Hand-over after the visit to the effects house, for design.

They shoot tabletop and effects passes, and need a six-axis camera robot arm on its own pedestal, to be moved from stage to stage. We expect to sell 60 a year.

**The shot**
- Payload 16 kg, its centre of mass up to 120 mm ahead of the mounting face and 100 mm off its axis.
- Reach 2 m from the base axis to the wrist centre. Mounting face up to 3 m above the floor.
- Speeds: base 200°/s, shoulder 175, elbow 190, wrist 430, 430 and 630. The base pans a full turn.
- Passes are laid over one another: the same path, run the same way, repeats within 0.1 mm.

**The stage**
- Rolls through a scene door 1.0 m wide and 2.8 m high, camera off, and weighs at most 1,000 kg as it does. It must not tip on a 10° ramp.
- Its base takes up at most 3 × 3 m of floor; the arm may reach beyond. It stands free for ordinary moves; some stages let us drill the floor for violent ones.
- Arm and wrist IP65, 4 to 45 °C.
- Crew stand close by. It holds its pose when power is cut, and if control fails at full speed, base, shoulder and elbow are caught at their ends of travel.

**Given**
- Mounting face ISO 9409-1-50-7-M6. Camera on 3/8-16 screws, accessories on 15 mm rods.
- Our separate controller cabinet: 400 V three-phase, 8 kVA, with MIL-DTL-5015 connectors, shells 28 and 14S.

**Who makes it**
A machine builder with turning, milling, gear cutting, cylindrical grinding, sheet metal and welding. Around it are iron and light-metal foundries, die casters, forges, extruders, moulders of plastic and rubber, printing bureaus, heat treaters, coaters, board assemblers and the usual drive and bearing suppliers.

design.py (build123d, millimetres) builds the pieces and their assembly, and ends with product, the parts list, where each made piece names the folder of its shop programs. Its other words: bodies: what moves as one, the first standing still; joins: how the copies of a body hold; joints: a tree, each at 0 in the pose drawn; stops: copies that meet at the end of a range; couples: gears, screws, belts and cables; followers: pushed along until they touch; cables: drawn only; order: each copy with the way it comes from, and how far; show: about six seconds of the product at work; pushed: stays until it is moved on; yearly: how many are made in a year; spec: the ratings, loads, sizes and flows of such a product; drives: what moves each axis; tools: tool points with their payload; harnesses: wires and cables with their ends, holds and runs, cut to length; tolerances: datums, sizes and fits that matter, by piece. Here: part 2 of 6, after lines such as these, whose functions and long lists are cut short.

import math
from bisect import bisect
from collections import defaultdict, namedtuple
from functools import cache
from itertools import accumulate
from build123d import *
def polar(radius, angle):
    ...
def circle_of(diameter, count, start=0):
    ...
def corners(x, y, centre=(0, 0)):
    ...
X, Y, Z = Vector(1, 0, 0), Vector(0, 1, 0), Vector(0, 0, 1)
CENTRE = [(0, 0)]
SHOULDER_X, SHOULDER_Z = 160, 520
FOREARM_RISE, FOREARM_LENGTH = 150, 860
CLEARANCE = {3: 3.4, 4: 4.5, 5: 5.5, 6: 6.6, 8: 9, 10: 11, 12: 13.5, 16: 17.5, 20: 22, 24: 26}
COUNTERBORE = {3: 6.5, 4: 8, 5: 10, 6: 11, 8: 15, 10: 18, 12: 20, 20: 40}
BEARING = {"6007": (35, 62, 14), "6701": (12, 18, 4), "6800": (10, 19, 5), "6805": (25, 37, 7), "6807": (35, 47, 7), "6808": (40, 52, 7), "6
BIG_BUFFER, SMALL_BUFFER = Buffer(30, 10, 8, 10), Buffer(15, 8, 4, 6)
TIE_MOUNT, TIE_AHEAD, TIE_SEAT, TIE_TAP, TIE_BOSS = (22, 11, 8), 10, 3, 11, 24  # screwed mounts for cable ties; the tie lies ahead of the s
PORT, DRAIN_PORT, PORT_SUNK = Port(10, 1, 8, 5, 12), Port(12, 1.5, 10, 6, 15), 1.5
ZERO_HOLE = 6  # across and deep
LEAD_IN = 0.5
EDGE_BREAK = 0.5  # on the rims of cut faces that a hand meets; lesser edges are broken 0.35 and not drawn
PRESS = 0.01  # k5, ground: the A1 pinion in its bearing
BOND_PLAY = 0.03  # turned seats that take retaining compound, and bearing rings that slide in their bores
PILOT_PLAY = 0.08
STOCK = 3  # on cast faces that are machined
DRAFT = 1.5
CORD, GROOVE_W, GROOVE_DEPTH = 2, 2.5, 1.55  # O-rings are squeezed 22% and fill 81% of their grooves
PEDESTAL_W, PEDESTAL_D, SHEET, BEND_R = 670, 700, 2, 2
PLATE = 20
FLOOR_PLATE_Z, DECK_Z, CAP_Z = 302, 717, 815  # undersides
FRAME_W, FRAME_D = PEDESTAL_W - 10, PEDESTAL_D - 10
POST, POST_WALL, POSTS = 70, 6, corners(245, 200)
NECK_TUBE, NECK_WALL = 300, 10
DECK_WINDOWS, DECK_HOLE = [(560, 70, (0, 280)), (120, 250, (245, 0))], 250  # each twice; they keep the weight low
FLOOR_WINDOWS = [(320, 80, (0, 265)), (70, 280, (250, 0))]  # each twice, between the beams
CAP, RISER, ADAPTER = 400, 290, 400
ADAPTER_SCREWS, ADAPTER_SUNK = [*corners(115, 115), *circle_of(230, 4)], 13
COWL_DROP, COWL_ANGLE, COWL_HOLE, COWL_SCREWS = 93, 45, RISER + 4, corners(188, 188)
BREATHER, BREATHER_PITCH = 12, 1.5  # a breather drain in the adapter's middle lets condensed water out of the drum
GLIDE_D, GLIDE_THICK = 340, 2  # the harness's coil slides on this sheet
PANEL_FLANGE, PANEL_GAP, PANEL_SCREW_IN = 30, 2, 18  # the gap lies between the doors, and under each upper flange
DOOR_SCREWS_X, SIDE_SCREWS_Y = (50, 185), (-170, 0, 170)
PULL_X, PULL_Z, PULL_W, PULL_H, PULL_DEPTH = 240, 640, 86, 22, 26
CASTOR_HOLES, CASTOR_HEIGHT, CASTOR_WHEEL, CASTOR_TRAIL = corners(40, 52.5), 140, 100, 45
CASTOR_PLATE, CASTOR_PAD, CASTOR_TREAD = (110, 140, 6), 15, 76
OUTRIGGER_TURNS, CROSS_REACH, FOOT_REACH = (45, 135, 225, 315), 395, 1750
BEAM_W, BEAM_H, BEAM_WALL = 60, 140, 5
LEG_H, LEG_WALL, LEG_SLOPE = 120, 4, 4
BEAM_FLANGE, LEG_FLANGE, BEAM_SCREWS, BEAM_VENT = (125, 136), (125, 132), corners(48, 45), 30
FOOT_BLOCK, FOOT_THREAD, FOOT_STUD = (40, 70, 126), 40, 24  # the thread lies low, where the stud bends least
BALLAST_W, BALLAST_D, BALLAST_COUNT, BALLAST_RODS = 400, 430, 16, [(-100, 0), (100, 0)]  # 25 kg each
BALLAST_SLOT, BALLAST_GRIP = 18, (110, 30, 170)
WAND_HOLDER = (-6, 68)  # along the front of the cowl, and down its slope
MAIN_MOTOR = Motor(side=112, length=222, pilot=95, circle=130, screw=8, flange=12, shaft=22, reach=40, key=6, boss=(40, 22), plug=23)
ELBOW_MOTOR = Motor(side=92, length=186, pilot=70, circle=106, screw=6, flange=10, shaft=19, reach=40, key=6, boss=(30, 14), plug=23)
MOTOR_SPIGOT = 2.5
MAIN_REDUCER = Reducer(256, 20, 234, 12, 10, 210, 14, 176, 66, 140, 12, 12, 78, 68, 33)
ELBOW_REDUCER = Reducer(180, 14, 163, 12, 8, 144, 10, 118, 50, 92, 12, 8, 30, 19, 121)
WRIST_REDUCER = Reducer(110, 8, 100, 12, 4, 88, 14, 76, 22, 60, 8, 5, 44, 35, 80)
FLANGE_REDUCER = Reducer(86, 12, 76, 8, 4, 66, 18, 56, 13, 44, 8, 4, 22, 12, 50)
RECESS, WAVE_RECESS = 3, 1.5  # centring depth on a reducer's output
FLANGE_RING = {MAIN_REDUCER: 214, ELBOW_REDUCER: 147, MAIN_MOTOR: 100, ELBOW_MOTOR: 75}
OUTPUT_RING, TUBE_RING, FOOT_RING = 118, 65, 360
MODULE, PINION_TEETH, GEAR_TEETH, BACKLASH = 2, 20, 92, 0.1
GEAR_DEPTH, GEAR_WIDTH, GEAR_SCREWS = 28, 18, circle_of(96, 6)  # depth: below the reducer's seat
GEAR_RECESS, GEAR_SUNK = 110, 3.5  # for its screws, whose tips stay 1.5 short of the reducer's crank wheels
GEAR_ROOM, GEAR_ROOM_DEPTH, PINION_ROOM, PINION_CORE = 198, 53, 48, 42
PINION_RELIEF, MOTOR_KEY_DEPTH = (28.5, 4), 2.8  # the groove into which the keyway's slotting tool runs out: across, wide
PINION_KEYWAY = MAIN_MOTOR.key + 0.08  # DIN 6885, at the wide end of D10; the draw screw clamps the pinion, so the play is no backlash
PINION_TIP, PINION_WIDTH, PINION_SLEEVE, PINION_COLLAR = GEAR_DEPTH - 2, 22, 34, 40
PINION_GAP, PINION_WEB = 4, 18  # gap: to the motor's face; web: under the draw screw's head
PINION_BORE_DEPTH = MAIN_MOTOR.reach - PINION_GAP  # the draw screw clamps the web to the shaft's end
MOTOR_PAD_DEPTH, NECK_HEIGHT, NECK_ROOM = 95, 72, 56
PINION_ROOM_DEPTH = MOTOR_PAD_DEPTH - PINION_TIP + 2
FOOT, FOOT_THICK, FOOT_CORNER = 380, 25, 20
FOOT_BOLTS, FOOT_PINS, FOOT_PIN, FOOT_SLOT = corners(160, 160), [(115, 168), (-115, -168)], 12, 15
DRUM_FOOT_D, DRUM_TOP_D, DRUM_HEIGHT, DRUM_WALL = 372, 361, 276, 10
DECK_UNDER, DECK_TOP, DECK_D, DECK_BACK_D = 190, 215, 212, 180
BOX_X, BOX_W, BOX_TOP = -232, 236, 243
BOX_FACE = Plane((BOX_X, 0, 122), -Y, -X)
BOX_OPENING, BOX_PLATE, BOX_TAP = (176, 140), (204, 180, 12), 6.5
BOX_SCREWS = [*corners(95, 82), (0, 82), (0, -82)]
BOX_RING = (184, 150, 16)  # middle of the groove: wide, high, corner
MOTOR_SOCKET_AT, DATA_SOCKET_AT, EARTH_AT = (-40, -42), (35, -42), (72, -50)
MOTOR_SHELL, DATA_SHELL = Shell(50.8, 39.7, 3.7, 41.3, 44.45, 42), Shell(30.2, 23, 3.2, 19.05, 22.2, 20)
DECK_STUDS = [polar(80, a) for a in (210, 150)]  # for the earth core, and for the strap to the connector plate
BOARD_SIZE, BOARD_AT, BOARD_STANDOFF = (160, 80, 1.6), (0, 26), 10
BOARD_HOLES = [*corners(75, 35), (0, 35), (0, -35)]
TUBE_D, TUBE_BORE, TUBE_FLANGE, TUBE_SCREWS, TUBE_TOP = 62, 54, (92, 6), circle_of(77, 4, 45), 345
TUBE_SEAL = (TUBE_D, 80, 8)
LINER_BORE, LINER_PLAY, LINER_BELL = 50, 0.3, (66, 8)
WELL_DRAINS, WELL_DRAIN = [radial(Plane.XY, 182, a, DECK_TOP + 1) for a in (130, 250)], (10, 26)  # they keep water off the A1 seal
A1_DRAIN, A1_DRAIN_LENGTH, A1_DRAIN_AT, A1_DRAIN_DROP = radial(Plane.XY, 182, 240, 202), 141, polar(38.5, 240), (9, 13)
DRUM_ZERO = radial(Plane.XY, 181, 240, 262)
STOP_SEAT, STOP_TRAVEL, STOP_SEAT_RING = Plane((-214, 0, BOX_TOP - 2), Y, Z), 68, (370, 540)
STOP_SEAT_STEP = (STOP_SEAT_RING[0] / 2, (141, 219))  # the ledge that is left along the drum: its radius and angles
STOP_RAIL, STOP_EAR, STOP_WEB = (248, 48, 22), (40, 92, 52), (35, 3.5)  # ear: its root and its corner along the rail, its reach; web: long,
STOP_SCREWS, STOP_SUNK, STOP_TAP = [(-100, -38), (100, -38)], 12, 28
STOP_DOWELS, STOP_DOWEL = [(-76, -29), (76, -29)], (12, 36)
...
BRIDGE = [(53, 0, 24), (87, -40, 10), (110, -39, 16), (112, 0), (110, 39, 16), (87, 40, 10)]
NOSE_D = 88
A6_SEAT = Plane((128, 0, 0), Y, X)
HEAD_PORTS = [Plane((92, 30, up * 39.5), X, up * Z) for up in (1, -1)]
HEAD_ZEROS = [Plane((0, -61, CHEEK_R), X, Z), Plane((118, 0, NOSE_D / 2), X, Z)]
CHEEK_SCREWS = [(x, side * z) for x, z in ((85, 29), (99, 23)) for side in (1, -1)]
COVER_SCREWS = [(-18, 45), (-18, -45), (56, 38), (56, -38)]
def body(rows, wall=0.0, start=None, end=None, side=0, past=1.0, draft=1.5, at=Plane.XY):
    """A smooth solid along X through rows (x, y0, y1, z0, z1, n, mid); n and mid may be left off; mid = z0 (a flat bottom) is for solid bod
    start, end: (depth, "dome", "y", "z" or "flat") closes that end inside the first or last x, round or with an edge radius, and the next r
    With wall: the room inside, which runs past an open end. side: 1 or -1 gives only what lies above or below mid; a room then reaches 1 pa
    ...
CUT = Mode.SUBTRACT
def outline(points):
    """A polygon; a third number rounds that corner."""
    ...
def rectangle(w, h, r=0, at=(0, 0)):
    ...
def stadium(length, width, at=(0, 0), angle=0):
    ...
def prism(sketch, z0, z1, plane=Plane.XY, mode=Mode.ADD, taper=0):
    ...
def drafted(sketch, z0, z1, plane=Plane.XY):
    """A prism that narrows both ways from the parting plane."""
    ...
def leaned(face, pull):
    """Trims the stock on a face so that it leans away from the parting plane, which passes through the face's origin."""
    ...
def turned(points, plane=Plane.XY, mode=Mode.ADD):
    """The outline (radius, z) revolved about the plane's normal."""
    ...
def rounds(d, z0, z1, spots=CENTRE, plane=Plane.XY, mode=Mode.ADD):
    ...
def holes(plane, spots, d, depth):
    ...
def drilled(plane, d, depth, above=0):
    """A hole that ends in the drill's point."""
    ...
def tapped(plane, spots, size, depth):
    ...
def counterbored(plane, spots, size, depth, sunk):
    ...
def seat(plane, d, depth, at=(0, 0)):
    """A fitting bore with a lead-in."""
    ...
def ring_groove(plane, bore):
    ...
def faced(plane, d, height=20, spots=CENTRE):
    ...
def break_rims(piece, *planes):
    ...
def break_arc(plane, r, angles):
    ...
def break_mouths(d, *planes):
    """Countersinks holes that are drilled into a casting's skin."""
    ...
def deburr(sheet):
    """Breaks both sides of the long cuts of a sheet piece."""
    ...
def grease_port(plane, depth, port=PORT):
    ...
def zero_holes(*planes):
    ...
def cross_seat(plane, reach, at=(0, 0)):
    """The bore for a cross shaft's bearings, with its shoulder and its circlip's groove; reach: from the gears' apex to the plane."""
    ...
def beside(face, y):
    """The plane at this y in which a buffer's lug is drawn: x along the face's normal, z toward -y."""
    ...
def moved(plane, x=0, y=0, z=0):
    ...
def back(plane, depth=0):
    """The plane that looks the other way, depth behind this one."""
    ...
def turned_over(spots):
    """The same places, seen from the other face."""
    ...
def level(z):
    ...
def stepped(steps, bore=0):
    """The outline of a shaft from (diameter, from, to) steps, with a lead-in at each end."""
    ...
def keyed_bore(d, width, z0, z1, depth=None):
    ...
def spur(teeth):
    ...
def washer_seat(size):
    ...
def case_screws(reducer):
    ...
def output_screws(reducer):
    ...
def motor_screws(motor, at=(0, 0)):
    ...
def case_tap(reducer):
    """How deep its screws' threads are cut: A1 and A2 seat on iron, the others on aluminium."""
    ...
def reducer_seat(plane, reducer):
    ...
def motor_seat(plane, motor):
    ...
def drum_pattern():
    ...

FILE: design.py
@cache
def drum_room():
    with BuildPart() as room:
        turned([(0, -40), (DRUM_FOOT_D / 2 - DRUM_WALL - 2, -40), (DRUM_FOOT_D / 2 - DRUM_WALL - 6, DECK_UNDER + 3, 10), (0, DECK_UNDER + 3)])
        rounds(DECK_BACK_D - 8, DECK_UNDER - 2, DECK_UNDER + 4, mode=CUT)
        prism(rectangle(CLAMP_SIZE[0] + 28, CLAMP_SIZE[1] + 8, 8, (-14, 0)), 0, -40, BASE_CLAMP, CUT, -DRAFT)
        turned([(0, 0), (TIE_BOSS / 2, 0), (TIE_BOSS / 2 + 3, -50), (0, -50)], BOX_TIE, CUT)
        prism(rectangle(*BOX_OPENING, 12), -110, 40, BOX_FACE)
        prism(rectangle(BOX_OPENING[0] + 20, 196, 12, (0, -8)), -46, -17, BOX_FACE)
    return room.part


DECK_FACE, DECK_BACK = level(DECK_TOP), back(level(DECK_UNDER))
FOOT_FACE, BOLT_FACE = back(Plane.XY), level(FOOT_THICK - 3)
FOOT_SLOT_FACE = Plane(FOOT_PINS[1], FOOT_PINS[0], -Z)


def make_base_drum():
    with BuildPart() as drum:
        add(drum_pattern())
        add(drum_room(), mode=CUT)
        faced(FOOT_FACE, 2 * FOOT)
        faced(level(DRUM_HEIGHT), FOOT)
        faced(DECK_FACE, DECK_D)
        faced(DECK_BACK, DECK_BACK_D)
        seat(DECK_FACE, MAIN_REDUCER.output, RECESS)
        seat(DECK_BACK, TUBE_D, DECK_TOP - DECK_UNDER)
        ring_groove(DECK_FACE.offset(-RECESS), OUTPUT_RING)
        ring_groove(DECK_BACK, TUBE_RING)
        holes(DECK_FACE, output_screws(MAIN_REDUCER), CLEARANCE[12], DECK_TOP - DECK_UNDER)
        tapped(DECK_BACK, TUBE_SCREWS, 5, 10)
        tapped(BASE_CLAMP, CLAMP_SCREWS, 6, CLAMP_TAP)
        faced(BOLT_FACE, COUNTERBORE[20], spots=FOOT_BOLTS)
        holes(BOLT_FACE, FOOT_BOLTS, CLEARANCE[20], FOOT_THICK)
        holes(level(FOOT_THICK), FOOT_PINS[:1], FOOT_PIN, FOOT_THICK)
        prism(stadium(FOOT_SLOT, FOOT_PIN), -FOOT_THICK, 0, FOOT_SLOT_FACE, CUT)  # points at the first pin
        faced(BOX_FACE, FOOT)
        tapped(BOX_FACE, BOX_SCREWS, 5, 12)
        prism(rectangle(*INLET_SEAT), 0, 10, INLET_FACE, CUT)
        tapped(INLET_FACE, INLET_SCREWS, 6, 11)
        add(make_ring(*STOP_SEAT_RING, STOP_SEAT.origin.Z, BOX_TOP + 5), mode=CUT)
        tapped(STOP_SEAT, STOP_SCREWS, 12, STOP_TAP)
        holes(STOP_SEAT, STOP_DOWELS, STOP_DOWEL[0], STOP_DOWEL[1] / 2 + 1)
        tapped(BOX_TIE, CENTRE, 4, TIE_TAP)
        tapped(FOOT_SCREW, CENTRE, 5, 7.5)
        tapped(DECK_BACK, DECK_STUDS, 5, 8)
        grease_port(A1_DRAIN, A1_DRAIN_LENGTH, DRAIN_PORT)
        drilled(moved(DECK_FACE, *A1_DRAIN_AT), *A1_DRAIN_DROP)
        for drain in WELL_DRAINS:
            drilled(drain, *WELL_DRAIN, STOCK)
        zero_holes(DRUM_ZERO)
        break_mouths(ZERO_HOLE, DRUM_ZERO)
        break_mouths(WELL_DRAIN[0], *WELL_DRAINS)
        break_rims(drum, level(DRUM_HEIGHT))
        break_arc(level(BOX_TOP), *STOP_SEAT_STEP)
    return drum.part


def a2_lug(root):
    """The lug between the A2 stops, seen along the axis; root: how much further it reaches toward the shoulder."""
    straight, half = A2_LUG
    ends = [[beside(stop, 0).from_local_coords((x, way * y)) for x, y in ((5, -half - root), (5, half), (-straight, half))][::way] for stop, way in zip(A2_STOPS, (1, -1))]
    return outline([(p.X, p.Z, 6) for end in ends for p in end])


@cache
def column_pattern():
    parting, seat_z, rim = Plane.XZ, A1_SEAT.origin.Z, COLUMN_D / 2
    seat_y, shoulder = -A2_SEAT.origin.Y, SHOULDER_D / 2
    with BuildPart() as column:
        turned([(0, seat_z - 10), (rim, seat_z - 10), (rim, COLUMN_RIM_Z, 5), (130, 319, 20), (112, 338, 12), (52, 342), (48, COLUMN_TOP_Z), (0, COLUMN_TOP_Z + 2)])
        leaned(A1_SEAT.offset(2 * STOCK), Y)
        drafted(outline(COLUMN_WEB), -36, 38, parting)
        drafted(outline([(*p, 6) for p in STOP_HOOK]), -25, 25, parting)
        drafted(outline(SHOULDER_FAIRING), -4, 38, parting)
        for root, end in ((0, A2_LUG_END), (24, seat_y - 4)):
            prism(a2_lug(root), 0, end, parting, taper=DRAFT)
        turned([(0, -SHOULDER_FACE_Y - 2), (shoulder - 18, -SHOULDER_FACE_Y + 2, 14), (shoulder, 0), (shoulder - 2, seat_y + STOCK), (GEAR_ROOM / 2 + 2, seat_y + STOCK),
                (GEAR_ROOM / 2, seat_y - GEAR_ROOM_DEPTH, 4), (0, seat_y - GEAR_ROOM_DEPTH)], moved(parting, SHOULDER_X, SHOULDER_Z))
        drafted(rectangle(MOTOR_PAD, MOTOR_PAD, 12, (A2_PAD.origin.X, A2_PAD.origin.Z)), -A2_PAD.origin.Y - STOCK, 38, parting)
        turned([(0, seat_y + STOCK), (GEAR_ROOM / 2 + 2, seat_y + STOCK), (GEAR_ROOM / 2, seat_y - GEAR_ROOM_DEPTH, 4), (0, seat_y - GEAR_ROOM_DEPTH)], moved(parting, SHOULDER_X, SHOULDER_Z), CUT)
        pad_top = A1_PAD.origin.Z + 5
        drafted(rectangle(MOTOR_PAD, pad_top - 295, 6, (A1_PAD.origin.X, (pad_top + 295) / 2)), -A1_PAD.origin.Y - MOTOR_PAD / 2, MOTOR_PAD / 2 - A1_PAD.origin.Y, parting)
        prism(rectangle(CLAMP_SIZE[0] + 14, 36, 4, (COLUMN_CLAMP.origin.X, COLUMN_CLAMP.origin.Z - 12)), 0, 18 - COLUMN_CLAMP.origin.Y, parting, taper=DRAFT)
        prism(outline(WEB_POCKET), 2, 100, parting, CUT, -DRAFT)
        turned([(0, 6), (PINION_CORE / 2 + 1, 6), (PINION_CORE / 2, 2 - A2_PAD.origin.Y, 3), (0, 2 - A2_PAD.origin.Y)], A2_PAD, CUT)
        for spot in OIL_PLUGS:
            turned([(0, -12), (16, -12), (13, 2), (0, 2)], moved(OIL_PLUG_FACE, *spot))
    return column.part


@cache
def column_room():
    with BuildPart() as room:
        turned([(0, 40), (GEAR_ROOM / 2 + 2, 40), (GEAR_ROOM / 2, -GEAR_ROOM_DEPTH, 4), (TUBE_D / 2 + 3, -GEAR_ROOM_DEPTH), (TUBE_D / 2 + 2, -105), (0, -105)], A1_SEAT)
        rounds(PINION_CORE, 3 - PINION_ROOM_DEPTH, 25, plane=A1_PAD)
    return room.part


def make_column():
    with BuildPart() as column:
        add(column_pattern())
        add(column_room(), mode=CUT)
        faced(A1_SEAT, COLUMN_D + 8)
        faced(A2_SEAT, SHOULDER_D + 4)
        for stop in A2_STOPS:
            prism(rectangle(*A2_LUG_SEAT, (A2_LUG_SEAT[0] / 2, 0)), 0, A2_LUG_END, beside(stop, A2_SEAT.origin.Y), CUT)
            tapped(stop, CENTRE, 8, CRUSH_TAP)
        for plane, pad in ((A1_SEAT, A1_PAD), (A2_SEAT, A2_PAD)):
            reducer_seat(plane, MAIN_REDUCER)
            prism(rectangle(MOTOR_PAD + 2, MOTOR_PAD + 2), 0, 10, pad, CUT)
            motor_seat(pad, MAIN_MOTOR)
            holes(pad, CENTRE, PINION_ROOM, PINION_ROOM_DEPTH)
        seat(SEAL_FACE, *TUBE_SEAL[1:])
        faced(OIL_PLUG_FACE, 30, 5, OIL_PLUGS)
        holes(level(COLUMN_TOP_Z), LIFTING_HOLES, 8, COLUMN_TOP_Z - DRUM_HEIGHT)
        holes(OIL_PLUG_FACE, OIL_PLUGS, 12, OIL_PLUG_DEPTH)
        prism(rectangle(CLAMP_SIZE[0] + 30, 40), 0, 10, COLUMN_CLAMP, CUT)
        tapped(COLUMN_CLAMP, CLAMP_SCREWS, 6, CLAMP_TAP)
        grease_port(A1_FILLER, MOTOR_PAD / 2)
        tapped(RIM_SCREW, CENTRE, 8, 19)
        zero_holes(*COLUMN_ZEROS)
        break_mouths(ZERO_HOLE, *COLUMN_ZEROS)
        break_mouths(8, *[moved(LIFTING_MOUTH, *spot) for spot in LIFTING_HOLES])
        break_rims(column, A1_SEAT, A2_SEAT, A1_PAD, A2_PAD)
    return column.part


def cover_face(hub):
    return Plane((0, hub.cover_y, hub.seat.origin.Z), X, -Y)


def cover_rim(hub):
    """The radius of the cover's seat, and the angles between which its rim stands free of the beam."""
    middle = 270 if hub is SHOULDER_HUB else 90
    return hub.boss / 2 + 2 * STOCK / (LINK_PARTING - hub.cover_y + STOCK), (middle - COVER_RIM / 2, middle + COVER_RIM / 2)


def skirt_face(hub):
    return hub.seat.offset(hub.gap)


def jacking_holes(hub):
    return circle_of(hub.relief - 24, 4, 45)


def cover_screws(hub):
    return circle_of((hub.pocket + hub.boss) / 2, 6)


@cache
def link_pattern():
    with BuildPart() as link:
        add(body(LINK_ROWS, start=(LINK_ROWS[0][2], "z"), end=(LINK_ROWS[-1][2], "z"), at=LINK_PLANE))
        for hub in (SHOULDER_HUB, ELBOW_HUB):
            parting, cover = LINK_PARTING - hub.seat.origin.Y, hub.cover_y - hub.seat.origin.Y - STOCK
            turned([(0, cover), (hub.boss / 2, cover), (hub.boss / 2 + 2, parting), (hub.skirt / 2 + 2, parting), (hub.skirt / 2, hub.gap + STOCK), (0, hub.gap + STOCK)], hub.seat)
            turned([(0, STOCK + RECESS), (hub.reducer.body / 2 + 3, STOCK + RECESS, 3), (hub.reducer.body / 2 + 4, hub.gap + STOCK), (0, hub.gap + STOCK)], hub.seat, CUT)
            turned([(0, -6), (hub.relief / 2 - 2, -6, 3), (hub.relief / 2, STOCK + RECESS), (0, STOCK + RECESS)], hub.seat, CUT)
        turned([(0, LINK_PARTING - POST_END), (POST_D[0] / 2, LINK_PARTING - POST_END), (POST_D[1] / 2, 0, 3), (0, 0)], POST_TOP)
        prism(Rot(0, 0, ELBOW_LUG_TURN) * outline(ELBOW_LUG), LINK_PARTING - ELBOW_HUB.seat.origin.Y, ELBOW_LUG_HIGH, ELBOW_HUB.seat, taper=DRAFT)
        for pad in LINK_CLAMPS:
            prism(rectangle(CLAMP_SIZE[0] + 10, CLAMP_SIZE[1] + 10, 8), -30, STOCK, pad, taper=5)
    return link.part


@cache
def link_room():
    with BuildPart() as room:
        add(body(LINK_ROWS[2:-2], LINK_WALL, past=0, at=LINK_PLANE))
        rounds(SHOULDER_HUB.skirt - 8, -SHOULDER_HUB.floor - 4, 20, plane=SHOULDER_HUB.seat, mode=CUT)
        rounds(SHOULDER_HUB.skirt - 8, -LINK_WALL, 20, plane=cover_face(SHOULDER_HUB), mode=CUT)  # the wall keeps its thickness behind the cover's seat
        for pad in LINK_CLAMPS:
            prism(rectangle(CLAMP_SIZE[0] + 6, CLAMP_SIZE[1], 8), -22, 0, pad, CUT)
        rounds(POST_D[0], -140, 0, plane=POST_TOP, mode=CUT)  # the post runs through to the outer wall
        for hub, along in ((SHOULDER_HUB, -1), (ELBOW_HUB, 1)):
            floor = -hub.floor - 2
            turned([(0, floor), (hub.pocket / 2 - 1, floor, 3), (hub.pocket / 2 + 1, -115), (0, -115)], hub.seat)
            turned([(0, floor - 3), (hub.skirt / 2 - 11, floor - 3, 6), (hub.skirt / 2 - 14, hub.cover_y - hub.seat.origin.Y + 15, 6), (0, hub.cover_y - hub.seat.origin.Y + 15)], hub.seat)
            prism(rectangle(0.6 * hub.pocket, 110, at=(0, along * 85)), floor - 3, floor - 27, hub.seat)  # way from the pocket into the beam
    return room.part


def make_link():
    with BuildPart() as link:
        add(link_pattern())
        add(link_room(), mode=CUT)
        for hub in (SHOULDER_HUB, ELBOW_HUB):
            screws, size = output_screws(hub.reducer), hub.reducer.out_screw
            faced(skirt_face(hub), hub.skirt + 4, 30)
            faced(hub.seat.offset(RECESS), hub.reducer.body + 4)
            seat(hub.seat.offset(RECESS), hub.reducer.output, RECESS)
            holes(hub.seat, screws, CLEARANCE[size], hub.floor)
            faced(back(hub.seat, hub.floor), washer_seat(size), 4, screws)
            holes(hub.seat, jacking_holes(hub), 8, hub.floor + 4)
            faced(cover_face(hub), hub.boss + 20)
            break_arc(cover_face(hub), *cover_rim(hub))
            tapped(cover_face(hub), cover_screws(hub), 5, 10)
        ring_groove(SHOULDER_HUB.seat, OUTPUT_RING)
        zero_holes(*LINK_ZEROS)
        for pad in LINK_CLAMPS:
            faced(pad, 90, 5)
            tapped(pad, CLAMP_SCREWS, 6, CLAMP_TAP)
        break_rims(link, skirt_face(SHOULDER_HUB), *LINK_CLAMPS)
    return link.part


def screw_pocket(side, up, stock=0):
    """One of the four pockets for the forearm's screws: its floor and its outline."""
    floor, (x0, x1) = Plane((0, side * SCREW_POCKET_IN, FOREARM_RISE), X, side * Y), SCREW_POCKET_X
    return floor, rectangle(x1 - x0 - 2 * stock, 70 - 2 * stock, SCREW_POCKET_R, ((x0 + x1) / 2, up * floor.y_dir.Z * (SCREW_POCKET_IN + 35)))

@cache
def arm_pattern():
    seat_y, radius = -A3_SEAT.origin.Y, ELBOW_D / 2
    with BuildPart() as arm:
        add(body(ARM_ROWS, at=ARM_PLANE))
        leaned(ARM_FRONT_FACE.offset(STOCK + 1), Y)
        add(body(ELBOW_WEB, at=ARM_PLANE))
        turned([(0, -A3_PAD.origin.Y - STOCK), (radius - 1, -A3_PAD.origin.Y - STOCK, 6), (radius, 0), (radius - 1.5, seat_y + STOCK), (0, seat_y + STOCK)], ARM_PLANE)
        drafted(rectangle(36, FINGER_HEAD[0] + 8, 6, (FINGER_SEAT.origin.X + 14, 0)), 1 - A3_PAD.origin.Y, FINGER_HEAD[1] / 2 - FINGER_HEAD_AT + 4, ARM_PLANE)
        floor = ELBOW_WALL - A3_PAD.origin.Y
        turned([(0, seat_y + STOCK), (ELBOW_ROOM / 2 + 2, seat_y + STOCK), (ELBOW_ROOM / 2, floor, 6), (0, floor)], ARM_PLANE, CUT)
        for tie in FLANK_TIES.values():
            turned([(0, -tie.origin.Y), (TIE_BOSS / 2 + 2.5, -tie.origin.Y), (TIE_BOSS / 2, 0, 2), (0, 0)], tie)
        prism(rectangle(TIE_BOSS + 10, 24, 4, (RIB_TIE.origin.X - TIE_AHEAD / 2, TIE_RIB + 12)), 0, -TIE_RIB_END, ARM_PLANE, taper=DRAFT)
        for boss in ARM_BOSSES:
            turned([(0, -25), (12, -25), (10, 0), (0, 0)], boss)
        drafted(rectangle(30, 22, 4, (ARM_EYE.origin.X, ARM_EYE.origin.Z - 8)), -12, 12, ARM_PLANE)
        drafted(rectangle(CLAMP_SIZE[0] + 6, 24, 4, (ARM_CLAMP.origin.X, ARM_CLAMP.origin.Z + 12 - STOCK)), -17, 17, ARM_PLANE)
        for side, up in corners(1, 1):
            floor, pocket = screw_pocket(side, up, STOCK + 1)
            prism(pocket, STOCK, 70, floor, CUT, -DRAFT)
    return arm.part


@cache
def arm_room():
    with BuildPart() as room:
        add(body(ARM_CORE_ROWS, ARM_WALL, past=0, at=ARM_PLANE))
        prism(outline(WEB_ROOM), -2, 30, ARM_PLANE)
        prism(stadium(*BELT_ROOM), -BELT_ROOM_DEPTH + 2, 40, ARM_REAR_FACE)
        rounds(ARM_PASSAGE, ARM_REAR - ARM_FRONT, 50, plane=ARM_FRONT_FACE)
    return room.part


A4_BEARING_FACE = ARM_REAR_FACE.offset(-BELT_ROOM_DEPTH)


def make_arm_housing():
    with BuildPart() as arm:
        add(arm_pattern())
        add(arm_room(), mode=CUT)
        faced(A3_SEAT, ELBOW_D, 30)
        prism(rectangle(FINGER_HEAD[0] + 20, 2 * FINGER[1]), 0, 10, FINGER_SEAT, CUT)
        tapped(FINGER_SEAT, FINGER_SCREWS, 8, FINGER_TAP)
        holes(FINGER_SEAT, FINGER_DOWELS, STOP_DOWEL[0], STOP_DOWEL[1] - FINGER_THICK + 1)
        reducer_seat(A3_SEAT, ELBOW_REDUCER)
        faced(A3_PAD, ELBOW_D)
        seat(A3_PAD, ELBOW_MOTOR.pilot, ELBOW_WALL)
        tapped(A3_PAD, motor_screws(ELBOW_MOTOR), ELBOW_MOTOR.screw, 12)
        ring_groove(A3_PAD, FLANGE_RING[ELBOW_MOTOR])
        for port in A3_PORTS:
            grease_port(port, ELBOW_WALL + 4)
        prism(rectangle(240, 100), 0, 10, ARM_REAR_FACE, CUT)
        tapped(ARM_REAR_FACE, MOTOR_PLATE_SCREWS, 5, 12)
        holes(ARM_REAR_FACE, MOTOR_PLATE_PINS, MOTOR_PLATE_PIN, PIN_DEPTH)
        faced(A4_BEARING_FACE, 54, 4)
        seat(A4_BEARING_FACE, BEARING["6807"][1], BEARING["6807"][2] + FLOAT)
        faced(ARM_FRONT_FACE, 160)
        seat(ARM_FRONT_FACE, FOREARM_SPIGOT[0], FOREARM_SPIGOT[1] + 1)
        holes(ARM_FRONT_FACE, CENTRE, A4_WAY, ARM_FRONT - ARM_ROOM_X[1])
        holes(ARM_FRONT_FACE, FOREARM_SCREWS, CLEARANCE[8], ARM_FRONT - SCREW_POCKET_X[1])
        for side, up in corners(1, 1):
            floor, pocket = screw_pocket(side, up)
            prism(pocket, 0, 70, floor, CUT)
        for boss in ARM_BOSSES:
            tapped(boss, CENTRE, 8, 12)
        faced(ARM_EYE, 44, 6)
        tapped(ARM_EYE, CENTRE, 6, 11)
        prism(rectangle(100, 70), 0, 6, ARM_CLAMP, CUT)
        tapped(ARM_CLAMP, CLAMP_SCREWS, 6, CLAMP_TAP)
        faced(BELT_PORT_FACE, BELT_PORT_SEAT, 10, BELT_PORTS)
        holes(BELT_PORT_FACE, BELT_PORTS, BELT_PORT, BELT_PORT_DEPTH + 1)
        for tie in (*FLANK_TIES.values(), RIB_TIE):
            tapped(tie, CENTRE, 4, TIE_TAP)
        zero_holes(ARM_ZERO)
        break_rims(arm, A3_SEAT, ARM_FRONT_FACE, ARM_REAR_FACE, ARM_CLAMP, ARM_EYE)
    return arm.part


@cache
def forearm_pattern():
    skin, bell = ([(r, z) for z, r in points] for points in (FOREARM_OUTLINE, FOREARM_BELL))
    spigot, end = FOREARM_SPIGOT[1] + STOCK + 1, FOREARM_FACE + STOCK + 1
    with BuildPart() as tube:
        with BuildSketch(Plane.XZ):
            with BuildLine():
                Spline(*skin, tangents=[(-0.03, 1), (0, 1)])
                Line(skin[-1], (skin[-1][0], FOREARM_WAIST))
                Spline((skin[-1][0], FOREARM_WAIST), *bell, tangents=[(0, 1), (0, 1)])
                Polyline(bell[-1], (bell[-1][0], end + 1), (0, end + 1), (0, -spigot - 1), (skin[0][0], -spigot - 1), skin[0])
            make_face()
        revolve(axis=Axis.Z)
        turned([(0, -spigot - 1), (skin[0][0] + STOCK, -spigot - 1), (skin[0][0] + STOCK, FOREARM_BAND - 4), (skin[0][0] - STOCK, FOREARM_BAND + 2), (0, FOREARM_BAND + 2)])
        leaned(level(end), X)
        leaned(back(level(-spigot)), X)
    return tube.part


@cache
def forearm_room():
    (_, first), (_, last) = FOREARM_ROOM[0], FOREARM_ROOM[-1]
    with BuildPart() as room:
        turned([(0, -50), (first, -50), *[(r, z, 4) for z, r in FOREARM_ROOM], (last, FOREARM_FACE + 50), (0, FOREARM_FACE + 50)])
    return room.part


def make_forearm_tube():
    r, length, band = (FOREARM_SPIGOT[0] - PILOT_PLAY) / 2, FOREARM_SPIGOT[1], FOREARM_OUTLINE[0][1]
    with BuildPart() as tube:
        add(forearm_pattern())
        add(forearm_room(), mode=CUT)
        turned([(0, -20), (80, -20), (80, FOREARM_BAND + 2), (band, FOREARM_BAND + 2), (band, 0), (r, 0), (r, LEAD_IN - length), (r - LEAD_IN, -length), (0, -length)], mode=CUT)
        tapped(back(Plane.XY), FOREARM_SCREWS, 8, FOREARM_TAP)
        holes(COLLAR_LOCK, CENTRE, 5, 10)
        zero_holes(FOREARM_ZERO)
        faced(level(FOREARM_FACE), 140)
        seat(level(FOREARM_FACE), WRIST_REDUCER.body, FOREARM_PILOT_DEPTH)
        tapped(level(FOREARM_FACE), case_screws(WRIST_REDUCER), WRIST_REDUCER.screw, case_tap(WRIST_REDUCER))
    return tube.part


@cache
def wrist_pattern():
    radius, left, right = BARREL_D / 2, A5_SEAT.origin.Y + 2 * STOCK, TRUNNION.origin.Y - 2 * STOCK
    bell = [(d / 2, x) for d, x in WRIST_BELL]
    rear = WRIST_REAR.origin.X - 2 * STOCK
    with BuildPart() as wrist:
        turned([(0, left), (radius, left), (radius, BARREL_RIGHT + 3, 8), (24.5, BARREL_RIGHT), (23.5, right), (0, right)], Plane((0, 0, 0), X, Y))
        for face in (A5_SEAT, TRUNNION):
            leaned(face.offset(STOCK + 1), Z)
        turned([(0, rear), (bell[0][0], rear), bell[0], *[(*p, WRIST_BLEND) for p in bell[1:-1]], bell[-1], (0, bell[-1][1])], Plane.YZ)
        leaned(WRIST_REAR.offset(STOCK + 1), Z)
    return wrist.part


@cache
def wrist_room():
    with BuildPart() as room:
        turned([(0, WRIST_REAR.origin.X - 39), (15, WRIST_REAR.origin.X - 35), (15, GEAR_CASE_FLOOR + STOCK), (GEAR_CASE_D / 2 - STOCK, GEAR_CASE_FLOOR + STOCK), (GEAR_CASE_D / 2 - STOCK, 95), (0, 104)], Plane.YZ)
    return room.part


TRUNNION_LENGTH = 8
A5_SEATS = [(Plane((-A5_SEAL.at, 0, 0), Y, -X), A5_SEAL.at - A5_BEARINGS[1]), (GEAR_CASE_FACE, GEAR_CASE_FLOOR + A5_BEARINGS[0] + BEARING["6805"][2])]  # face, depth
A5_SEAL_FACE, A5_SEAL_DEPTH = WRIST_REAR.offset(-WRIST_SPIGOT[1] - 0.5), -WRIST_REAR.origin.X - WRIST_SPIGOT[1] - 0.5 - A5_SEAL.at
WRIST_PORT_DEPTH, HEAD_PORT_DEPTH = 22, 26


def wrist_pockets(side):
    """The floor of the two screw pockets that open toward this side, and their middles."""
    x, y = WRIST_REAR.origin.X + WRIST_SCREW_SEAT + WRIST_POCKET[0] / 2, WRIST_SCREWS[0][1]
    return Plane(side * WRIST_POCKET_FLOOR, X, side), [(x, y), (x, -y)]


def make_wrist_flange():
    """It lies along z, and z = 0 is the wrist's centre."""
    (rim, face), (spigot, high), skirt = WRIST_BELL[0], WRIST_SPIGOT, back(level(WRIST_SKIRT_END))
    r = (spigot - PILOT_PLAY) / 2
    with BuildPart() as flange:
        turned([(WRIST_FLANGE_BORE / 2, WRIST_SKIRT_END), (WRIST_SKIRT / 2, WRIST_SKIRT_END), (WRIST_SKIRT / 2, WRIST_SKIRT_CONE, WRIST_BLEND), (rim / 2, face),
                (r, face), (r, face + high - LEAD_IN), (r - LEAD_IN, face + high), (WRIST_FLANGE_BORE / 2, face + high)])
        for d, depth in BELL_STEPS:
            holes(skirt, CENTRE, d, depth)
        seat(back(level(A4_OUTPUT - WAVE_RECESS)), WRIST_REDUCER.output, WAVE_RECESS)
        counterbored(WRIST_FLANGE_FACE.offset(high), output_screws(WRIST_REDUCER), 5, face + high - A4_OUTPUT, high + WRIST_FLANGE_SUNK)
        tapped(WRIST_FLANGE_FACE, WRIST_SCREWS, 5, WRIST_TAP)
        holes(WRIST_FLANGE_FACE, [WRIST_PIN_AT], MOTOR_PLATE_PIN, PIN_DEPTH)
        zero_holes(WRIST_FLANGE_ZERO)
    return flange.part


def make_wrist_body():
    spigot = (BEARING["6808"][0] - BOND_PLAY) / 2
    with BuildPart() as wrist:
        add(wrist_pattern())
        add(wrist_room(), mode=CUT)
        faced(WRIST_REAR, 140)
        seat(WRIST_REAR, WRIST_SPIGOT[0], WRIST_SPIGOT[1] + 0.5)
        seat(A5_SEAL_FACE, A5_SEAL.outer, A5_SEAL_DEPTH)
        holes(WRIST_REAR, CENTRE, A5_LAND, GEAR_CASE_FLOOR - WRIST_REAR.origin.X)
        holes(WRIST_FRONT, CENTRE, GEAR_CASE_D, BARREL_D / 2 - GEAR_CASE_FLOOR)
        for face, depth in A5_SEATS:
            seat(face, BEARING["6805"][1], depth)
        holes(WRIST_REAR, WRIST_SCREWS, CLEARANCE[5], WRIST_SCREW_SEAT)
        prism(stadium(PIN_SLOT, MOTOR_PLATE_PIN, WRIST_PIN_AT), -PIN_DEPTH, 0, WRIST_REAR, CUT)  # points at the spigot's middle
        for floor, spots in map(wrist_pockets, (Y, -Y, Z, -Z)):
            for spot in spots:
                prism(rectangle(*WRIST_POCKET, spot), 0, 20, floor, CUT)
        faced(A5_SEAT, BARREL_D + 2)
        reducer_seat(A5_SEAT, WRIST_REDUCER)
        holes(A5_SEAT, CENTRE, WHEEL_ROOM, A5_SEAT.origin.Y)
        turned([(0, 10), (40, 10), (40, -TRUNNION_LENGTH), (spigot, -TRUNNION_LENGTH), (spigot, -LEAD_IN), (spigot - LEAD_IN, 0), (0, 0)], TRUNNION, CUT)
        cross_seat(TRUNNION, -TRUNNION.origin.Y)
        for port, stop in zip(WRIST_PORTS, A5_STOPS):
            grease_port(port, WRIST_PORT_DEPTH)
            faced(stop, A5_STOP_SEAT)
            tapped(stop, CENTRE, SMALL_BUFFER.stud, SMALL_BUFFER.length + 2)
        zero_holes(WRIST_ZERO)
    return wrist.part


def cheek_points(inset=0):
    """The side view of a cheek of the swing head: round about A5, narrowing toward the flange."""
    x = CHEEK_END - CHEEK_END_R
    return [(0, 0, CHEEK_R - inset), (x, -CHEEK_END_Z, CHEEK_END_R - inset), (x + 2, 0, CHEEK_END_R - inset), (x, CHEEK_END_Z, CHEEK_END_R - inset)]


def wrapped(discs):
    """The outline that a band takes round discs (x, y, radius), listed counter-clockwise; one with a negative radius presses on its back."""
    lines = []
    for (x0, y0, r0), (x1, y1, r1) in zip(discs, discs[1:] + discs[:1]):
        angle = math.degrees(math.atan2(y1 - y0, x1 - x0) - math.acos((r0 - r1) / math.hypot(x1 - x0, y1 - y0)))
        lines.append((angle, Vector(x0, y0) + Vector(polar(r0, angle)), Vector(x1, y1) + Vector(polar(r1, angle))))
    edges = []
    for (x, y, r), (a0, _, start), (a1, end, onward) in zip(discs, lines[-1:] + lines, lines):
        wrap = (a1 - a0) % math.copysign(360, r)
        edges += [Edge.make_three_point_arc(start, Vector(x, y) + Vector(polar(r, a0 + wrap / 2)), end), Edge.make_line(end, onward)]
    return Sketch([Face(Wire(edges))])


@cache
def head_pattern():
    inner, outer = BELT_CHEEK[0], BELT_CHEEK[1] - STOCK
    with BuildPart() as head:
        prism(wrapped(cheek_points()), -inner, -outer + 2, Plane.XZ)
        prism(outline([(inner, 0), (inner - 2, 70), (outer + 1, 70), (outer - 1, 0), (outer + 1, -70), (inner - 2, -70)]), -70, 130, Plane.YZ, Mode.INTERSECT)
        prism(outline(BRIDGE), -inner + 8, -DRIVE_CHEEK[0] - STOCK - 2, Plane.XZ)
        for up in (1, -1):
            prism(outline([(DRIVE_CHEEK[0] + STOCK + 1, 0), (DRIVE_CHEEK[0] + STOCK - 1, up * 60), (90, up * 60), (90, 0)]), 40, 130, Plane.YZ, CUT)
        turned([(0, -32), (NOSE_D / 2 - 1, -32), (NOSE_D / 2 + 1, -18, 30), (NOSE_D / 2, 2 * STOCK), (0, 2 * STOCK)], A6_SEAT)
        leaned(A6_SEAT.offset(STOCK + 1), Z)
    return head.part


def make_swing_head():
    apex = (A6_APEX, 0)
    with BuildPart() as head:
        add(head_pattern())
        faced(BELT_FACE, 300)
        seat(BELT_FACE, BEARING["6808"][1], 20)
        cross_seat(BELT_FACE, -BELT_FACE.origin.Y, apex)
        tapped(BELT_FACE, [*COVER_SCREWS, IDLER_AT], 4, 8)
        faced(CHEEK_SEAT, 300)
        seat(CHEEK_SEAT, HEAD_GEAR_ROOM, HEAD_GEAR_DEPTH, apex)
        tapped(CHEEK_SEAT, CHEEK_SCREWS, 6, 15)
        faced(A6_SEAT, 100)
        reducer_seat(A6_SEAT, FLANGE_REDUCER)
        holes(A6_SEAT, CENTRE, HEAD_GEAR_ROOM - 2, A6_SEAT.origin.X - A6_APEX)
        for port in HEAD_PORTS:
            grease_port(port, HEAD_PORT_DEPTH)
        zero_holes(*HEAD_ZEROS)
    return head.part


# ---- Pedestal


def flat(sketch, thickness, through=()):
    """A plate with (spots, diameter) holes."""
    with BuildPart() as plate:
        prism(sketch, 0, thickness)
        for spots, d in through:
            rounds(d, 0, thickness, spots, mode=CUT)
    return plate.part


PANEL_SCREWS = [*[p for x in DOOR_SCREWS_X for p in corners(x, PEDESTAL_D / 2 - PANEL_SCREW_IN)],
                *[(side * (PEDESTAL_W / 2 - PANEL_SCREW_IN), y) for side in (1, -1) for y in SIDE_SCREWS_Y]]
OUTRIGGER_Z = FLOOR_PLATE_Z - BEAM_H + BEAM_FLANGE[1] / 2
CASTOR_SEAT = FLOOR_PLATE_Z - BEAM_H - CASTOR_PAD
LEG_RUN = FOOT_REACH - FOOT_BLOCK[0] / 2 - CROSS_REACH - 2 * PLATE
LEG_LENGTH, LEG_DROP = LEG_RUN / math.cos(math.radians(LEG_SLOPE)), LEG_RUN * math.tan(math.radians(LEG_SLOPE))
PANEL_HEIGHT = DECK_Z + PLATE + PANEL_GAP - FLOOR_PLATE_Z + 2 * SHEET
DOOR_W, SIDE_W = PEDESTAL_W / 2 - PANEL_GAP / 2, PEDESTAL_D - 2 * (2 * SHEET + BEND_R) + 6
POST_LENGTH, NECK_LENGTH = DECK_Z - FLOOR_PLATE_Z - PLATE, CAP_Z - DECK_Z - PLATE
COWL_TOP = CAP_Z + PLATE + SHEET


def frame_plate(windows, through):
    with BuildPart() as plate:
        add(flat(rectangle(FRAME_W, FRAME_D, 10), PLATE, through))
        for w, h, (x, y) in windows:
            for side in (1, -1):
                prism(rectangle(w, h, 25, (side * x, side * y)), 0, PLATE, mode=CUT)
    return plate.part


def make_floor_plate():
    with BuildPart() as plate:
        add(frame_plate(FLOOR_WINDOWS, []))
        chamfer(plate.edges().filter_by(Plane.XY), EDGE_BREAK)
        holes(level(PLATE), PANEL_SCREWS, 6, PLATE)
        holes(level(PLATE), BALLAST_RODS, 16, PLATE)
    return plate.part


def make_deck_plate():
    return frame_plate(DECK_WINDOWS, [(CENTRE, DECK_HOLE)])


def make_cap_plate():
    return flat(rectangle(CAP, CAP, 10), PLATE, [(ADAPTER_SCREWS, 12), (COWL_SCREWS, 5), (CENTRE, 150)])


def make_riser_plate():
    return flat(rectangle(RISER, RISER, 10), PLATE, [(ADAPTER_SCREWS, CLEARANCE[12]), (CENTRE, 150)])


def adapter_outline():
    return rectangle(ADAPTER, ADAPTER, 10)


def make_adapter_plate():
    with BuildPart() as plate:
        add(flat(adapter_outline(), PLATE, [(FOOT_BOLTS, 20), (FOOT_PINS, FOOT_PIN), (CENTRE, BREATHER)]))
        break_rims(plate, Plane.XY, level(PLATE))
        counterbored(level(PLATE), ADAPTER_SCREWS, 12, PLATE, ADAPTER_SUNK)
        ring_groove(level(PLATE), FOOT_RING)
    return plate.part


def make_glide_sheet():
    return make_ring(BREATHER, GLIDE_D, 0, GLIDE_THICK)


def box_tube(w, h, wall, length):
    with BuildPart() as tube:
        prism(rectangle(w, h, 2 * wall), 0, length)
        prism(rectangle(w - 2 * wall, h - 2 * wall, wall), 0, length, mode=CUT)
    return tube.part


def make_post():
    return box_tube(POST, POST, POST_WALL, POST_LENGTH)


def make_neck_tube():
    return box_tube(NECK_TUBE, NECK_TUBE, NECK_WALL, NECK_LENGTH)


def make_long_beam():
    return box_tube(BEAM_W, BEAM_H, BEAM_WALL, 2 * CROSS_REACH)


def make_short_beam():
    return box_tube(BEAM_W, BEAM_H, BEAM_WALL, CROSS_REACH - BEAM_W / 2)


def make_outrigger_tube():
    """It slopes down to its foot; both ends stand upright."""
    lean = LEG_H * math.tan(math.radians(LEG_SLOPE))
    with BuildPart() as tube:
        add(Pos(0, 0, -lean) * box_tube(BEAM_W, LEG_H, LEG_WALL, LEG_LENGTH + 2 * lean))
        prism(outline([(-LEG_H, lean), (LEG_H, -lean), (LEG_H, LEG_LENGTH - lean), (-LEG_H, LEG_LENGTH + lean)]), -BEAM_W, BEAM_W, Plane.YZ, Mode.INTERSECT)
    return tube.part


def beam_flange(size, hole):
    return flat(rectangle(*size, 8), PLATE, [(BEAM_SCREWS, hole), (CENTRE, BEAM_VENT)])


def make_beam_flange():
    return beam_flange(BEAM_FLANGE, 12)


def make_outrigger_flange():
    return beam_flange(LEG_FLANGE, CLEARANCE[12])


def make_castor_pad():
    return flat(rectangle(*CASTOR_PLATE[:2], 10), CASTOR_PAD, [(CASTOR_HOLES, 10)])


def make_foot_block():
    length, width, height = FOOT_BLOCK
    with BuildPart() as block:
        add(flat(rectangle(length, width), height, [(CENTRE, FOOT_STUD)]))
        drilled(level(height), CLEARANCE[FOOT_STUD], height - FOOT_THREAD)
    return block.part


def ballast_outline():
    w, d, r = BALLAST_W / 2, BALLAST_D / 2, BALLAST_SLOT / 2
    slots = [p for x, y in BALLAST_RODS[::-1] for p in [(x + r, d, 4), (x + r, y - r, r - 1), (x - r, y - r, r - 1), (x - r, d, 4)]]
    return [(-w, -d, 15), (w, -d, 15), (w, d, 15), *slots, (-w, d, 15)]


def make_ballast_plate():
    length, width, offset = BALLAST_GRIP
    with BuildPart() as plate:
        prism(outline(ballast_outline()), 0, PLATE)
        for x in (-offset, offset):
            prism(stadium(length, width, (x, 0), 90), 0, PLATE, mode=CUT)
    return plate.part


def panel(width, screws, relief):
    """A tray with its face on z = 0 and a return flange at top and bottom, screwed through the lower; relief: what the flanges leave free at each end."""
    h, t, r = PANEL_HEIGHT / 2, SHEET, BEND_R
    with BuildPart() as tray:
        prism(outline([(-h, PANEL_FLANGE), (-h, 0, r + t), (h, 0, r + t), (h, PANEL_FLANGE), (h - t, PANEL_FLANGE), (h - t, t, r), (t - h, t, r), (t - h, PANEL_FLANGE)]), -width / 2, width / 2, Plane.YZ)
        for x, y in corners(width / 2, h) if relief else []:
            prism(rectangle(2 * relief, 2 * (r + t), at=(x, y)), 0, PANEL_FLANGE, mode=CUT)
        rounds(CLEARANCE[6], 0, h, [(x, PANEL_SCREW_IN) for x in screws], Plane.XZ, CUT)
    return tray.part


DOOR_CENTRE = PEDESTAL_W / 2 - DOOR_W / 2
PANEL_MID = FLOOR_PLATE_Z - SHEET + PANEL_HEIGHT / 2


def door_screws(side):
    return [side * (x - DOOR_CENTRE) for x in DOOR_SCREWS_X]


def pull_opening(side):
    return rectangle(PULL_W + 0.4, PULL_H + 0.4, 3, (side * (PULL_X - DOOR_CENTRE), PULL_Z - PANEL_MID))


def door(side):
    with BuildPart() as leaf:
        add(panel(DOOR_W, door_screws(side), 0))
        prism(pull_opening(side), 0, SHEET, mode=CUT)
        deburr(leaf)
    return leaf.part


def make_left_door():
    return door(1)


def make_right_door():
    return door(-1)


def make_side_panel():
    with BuildPart() as side:
        add(panel(SIDE_W, SIDE_SCREWS_Y, PANEL_FLANGE))
        deburr(side)
    return side.part

def make_flush_pull():
    with BuildPart() as pull:
        prism(rectangle(PULL_W + 8, PULL_H + 8, 4), -1.5, 0)
        prism(rectangle(PULL_W, PULL_H, 3), 0, PULL_DEPTH)
        for side in (1, -1):  # barbs that catch behind the door
            prism(outline([(side * PULL_H / 2, SHEET + 0.3), (side * (PULL_H / 2 + 0.95), SHEET + 0.3), (side * PULL_H / 2, SHEET + 4.5)]), -10, 10, Plane.YZ)
        prism(rectangle(PULL_W - 4, PULL_H - 4, 1.5), -1.5, PULL_DEPTH - 2, mode=CUT)
        prism(rectangle(PULL_W - 8, 6, at=(0, PULL_H / 2)), SHEET + 5, PULL_DEPTH - 2, mode=CUT)  # the fingers hook up behind the door
    return pull.part


COWL_FLAT = [size / 2 - COWL_DROP - 2 for size in (PEDESTAL_W, PEDESTAL_D)]  # half sizes of the top, to the bends
COWL_FLAP = 129
COWL_RELIEF = 1


def cowl_edge(turn):
    """Half the length of one bend, and its distance from the middle."""
    return COWL_FLAT[turn // 90 % 2] - COWL_RELIEF, COWL_FLAT[(turn // 90 + 1) % 2]


def cowl_flap(half):
    lower = half + COWL_FLAP * math.cos(math.radians(COWL_ANGLE)) + COWL_RELIEF
    return outline([(-half, 0), (half, 0), (lower, COWL_FLAP), (-lower, COWL_FLAP)])


def cowl_opening():
    return rectangle(COWL_HOLE, COWL_HOLE, 12)


def cowl_slope(turn):
    """The outer face of one flap, with y down the slope; the cowl's top is z = 0."""
    return Rot(0, 0, turn) * Pos(0, cowl_edge(turn)[1], -BEND_R - SHEET) * Rot(-COWL_ANGLE, 0, 0) * Pos(0, 0, BEND_R + SHEET)


def make_cowl():
    with BuildPart() as cowl:
        prism(rectangle(2 * COWL_FLAT[0], 2 * COWL_FLAT[1]), -SHEET, 0)
        for turn in (0, 90, 180, 270):
            half, reach = cowl_edge(turn)
            edge = Plane(Rot(0, 0, turn) * Plane.XZ.offset(-reach).location)
            revolve(edge.location * rectangle(2 * half, SHEET, at=(0, -SHEET / 2)).face(), Axis(edge.from_local_coords((0, -SHEET - BEND_R)), -edge.x_dir), COWL_ANGLE)
            prism(cowl_flap(half), -SHEET, 0, Plane(cowl_slope(turn)))
        prism(cowl_opening(), -SHEET, 0, mode=CUT)
        holes(Plane.XY, COWL_SCREWS, CLEARANCE[5], SHEET)
        holes(Plane(cowl_slope(180)), [WAND_HOLDER], CLEARANCE[6], SHEET)
        deburr(cowl)
    return cowl.part


# ---- Base fittings

PANEL_SOCKETS = {MOTOR_SOCKET_AT: MOTOR_SHELL, DATA_SOCKET_AT: DATA_SHELL}
SOCKET_SCREWS = [p for spot, shell in PANEL_SOCKETS.items() for p in corners(shell.pitch / 2, shell.pitch / 2, spot)]
BOARD_POSTS = [(BOARD_AT[0] + x, BOARD_AT[1] + y) for x, y in BOARD_HOLES]


def make_connector_plate():
    """Its tapped holes are blind, so that none leads past the O-ring."""
    (w, h, t), (ring_w, ring_h, corner) = BOX_PLATE, BOX_RING
    with BuildPart() as plate:
        add(flat(rectangle(w, h, 8), t, [(BOX_SCREWS, CLEARANCE[5]), *[([spot], shell.hole) for spot, shell in PANEL_SOCKETS.items()]]))
        with BuildPart(mode=CUT):
            for grow, mode in ((GROOVE_W, Mode.ADD), (-GROOVE_W, CUT)):
                prism(rectangle(ring_w + grow, ring_h + grow, corner + grow / 2), 0, GROOVE_DEPTH, mode=mode)
        tapped(level(t), SOCKET_SCREWS, 3, BOX_TAP)
        tapped(back(Plane.XY), turned_over(BOARD_POSTS), 3, BOX_TAP)
        tapped(back(Plane.XY), turned_over([EARTH_AT]), 5, BOX_TAP)
    return plate.part


def make_resolver_board():
    w, h, t = BOARD_SIZE
    return flat(rectangle(w, h), t, [(BOARD_HOLES, 3.2)])


def make_cable_tube():
    d, t = TUBE_FLANGE
    with BuildPart() as tube:
        turned(stepped([(d, -t, 0), (TUBE_D - PILOT_PLAY, 0, TUBE_TOP - DECK_UNDER)], TUBE_BORE))
        holes(Plane.XY, TUBE_SCREWS, CLEARANCE[5], t)
    return tube.part


def make_tube_liner():
    """It keeps the harness off the steel of the cable tube; its bell lies under the tube's flange."""
    inner, outer, (bell, high), flange, top = LINER_BORE / 2, (TUBE_BORE - LINER_PLAY) / 2, LINER_BELL, -TUBE_FLANGE[1], TUBE_TOP - DECK_UNDER + 1
    with BuildPart() as liner:
        turned([(inner, flange - high, high - 1), (bell / 2, flange - high), (bell / 2, flange), (outer, flange), (outer, top), (inner, top, 1)])
    return liner.part


STOP_SLOT = (2 * STOP_TRAVEL + STOP_PIN[0], STOP_PIN[0] + STOP_PLAY)
STOP_CHANNEL = (STOP_SLOT[0] + 2 * STOP_WEB[0], STOP_SLOT[1])
STOP_POCKET = (2 * (STOP_TRAVEL + STOP_WEB[0]) + STOP_PIN_FOOT[0] + 2, STOP_PIN_FOOT[0] + 2)
STOP_PIN_STEPS = [(STOP_PIN_FOOT[0], 0, STOP_PIN_FOOT[1]), (STOP_PIN[0] - BOND_PLAY, STOP_PIN_FOOT[1], STOP_PIN[1])]


def stop_rail_outline():
    """Its ears reach round the drum."""
    (length, width, _), (root, corner, reach) = STOP_RAIL, STOP_EAR
    half = [(root, -width / 2, 30), (corner, -reach, 8), (length / 2, -reach, 8), (length / 2, width / 2, 8)]
    return outline([*half, *[(-x, y, r) for x, y, r in half[::-1]]])


def make_stop_rail():
    """The pin's foot is caught under it; the webs at the ends of the slot take the blow."""
    height = STOP_RAIL[2]
    with BuildPart() as rail:
        add(flat(stop_rail_outline(), height, [(STOP_DOWELS, STOP_DOWEL[0])]))
        for size, depth in ((STOP_POCKET, STOP_PIN_FOOT[1] + STOP_PLAY), (STOP_CHANNEL, height - STOP_WEB[1]), (STOP_SLOT, height)):
            prism(stadium(*size), 0, depth, mode=CUT)
        counterbored(level(height), STOP_SCREWS, 12, height, STOP_SUNK)
    return rail.part


def make_stop_pin():
    with BuildPart() as pin:
        turned(stepped(STOP_PIN_STEPS))
    return pin.part


INLET_DROP, INLET_SOCKET, INLET_SUNK = 10, 16, 7
INLET_FIELD, INLET_FIELD_AT, INLET_FIELD_DEPTH = (54, 36, 6.5), (-16, 38), 5


def inlet_outline():
    w, h, _ = INLET_SIZE
    return rectangle(w, h, 4, (0, h / 2 - INLET_DROP))


def make_inlet_block():
    t = INLET_SIZE[2]
    with BuildPart() as block:
        prism(inlet_outline(), 0, t)
        counterbored(level(t), INLET_SCREWS, 6, t, INLET_SUNK)
        prism(rectangle(*INLET_FIELD, INLET_FIELD_AT), t - INLET_FIELD_DEPTH, t, mode=CUT)
        holes(level(t), [INLET_SOCKET_AT], INLET_SOCKET, t)
    return block.part


# ---- Spur stage


def make_centre_gear():
    with BuildPart() as gear:
        prism(spur(GEAR_TEETH), 0, GEAR_WIDTH)
        seat(back(Plane.XY), MAIN_REDUCER.hub, GEAR_WIDTH)
        turned([(0, 0), (GEAR_RECESS / 2, 0), (GEAR_RECESS / 2, -GEAR_SUNK, 0.5), (0, -GEAR_SUNK)], level(GEAR_WIDTH), CUT)
        holes(level(GEAR_WIDTH), GEAR_SCREWS, CLEARANCE[6], GEAR_WIDTH)
    return gear.part


PINION_LENGTH = MOTOR_PAD_DEPTH - PINION_GAP - PINION_TIP
NECK_BEARING_Z = NECK_HEIGHT - PINION_GAP - BEARING["6007"][2] - MOTOR_SPIGOT - 1


def pinion_steps(extra):
    """From the motor's end to the teeth; the long one has a seat and a collar for its bearing."""
    teeth = PINION_LENGTH + extra - PINION_WIDTH
    if not extra:
        return [(PINION_SLEEVE, 0, teeth)]
    bore, _, width = BEARING["6007"]
    z = NECK_BEARING_Z
    return [(PINION_SLEEVE, 0, z), (bore + PRESS, z, z + width), (PINION_COLLAR, z + width, z + width + 4), (PINION_SLEEVE, z + width + 4, teeth)]


def pinion(extra):
    length = PINION_LENGTH + extra
    with BuildPart() as gear:
        turned([(0, 0), *[(d / 2, z) for d, *ends in pinion_steps(extra) for z in ends], (0, length - PINION_WIDTH)])
        prism(spur(PINION_TEETH), length - PINION_WIDTH, length)
        seat(back(Plane.XY), MAIN_MOTOR.shaft, PINION_BORE_DEPTH)
        keyed_bore(MAIN_MOTOR.shaft, PINION_KEYWAY, 0, PINION_BORE_DEPTH, MOTOR_KEY_DEPTH)
        holes(level(PINION_BORE_DEPTH), CENTRE, *PINION_RELIEF)
        counterbored(level(length), CENTRE, 8, length - PINION_BORE_DEPTH, length - PINION_BORE_DEPTH - PINION_WEB)
    return gear.part


def make_a1_pinion():
    return pinion(NECK_HEIGHT)


def make_a2_pinion():
    return pinion(0)


NECK_SIDE, NECK_CORNER = MAIN_MOTOR.side, 10
SADDLE_FACE, SADDLE_SCREWS = Plane((NECK_SIDE / 2, -A1_PAD.origin.Y, 17), Y, X), [(0, -10), (0, 10)]  # toward A1
SADDLE_SIZE, SADDLE_SEAT = (24, 32, 29), 8
SADDLE_BUNDLE = Plane((0, 0, 37), X, (0, *polar(1, -12)))  # the harness leans from the middle of the tube, to pass the A2 motor's pad
NECK_BEARING_DEPTH = NECK_HEIGHT - PINION_GAP - NECK_BEARING_Z + MOTOR_SPIGOT + FLOAT
BOOT_HOLE_AT = (-6, 0)
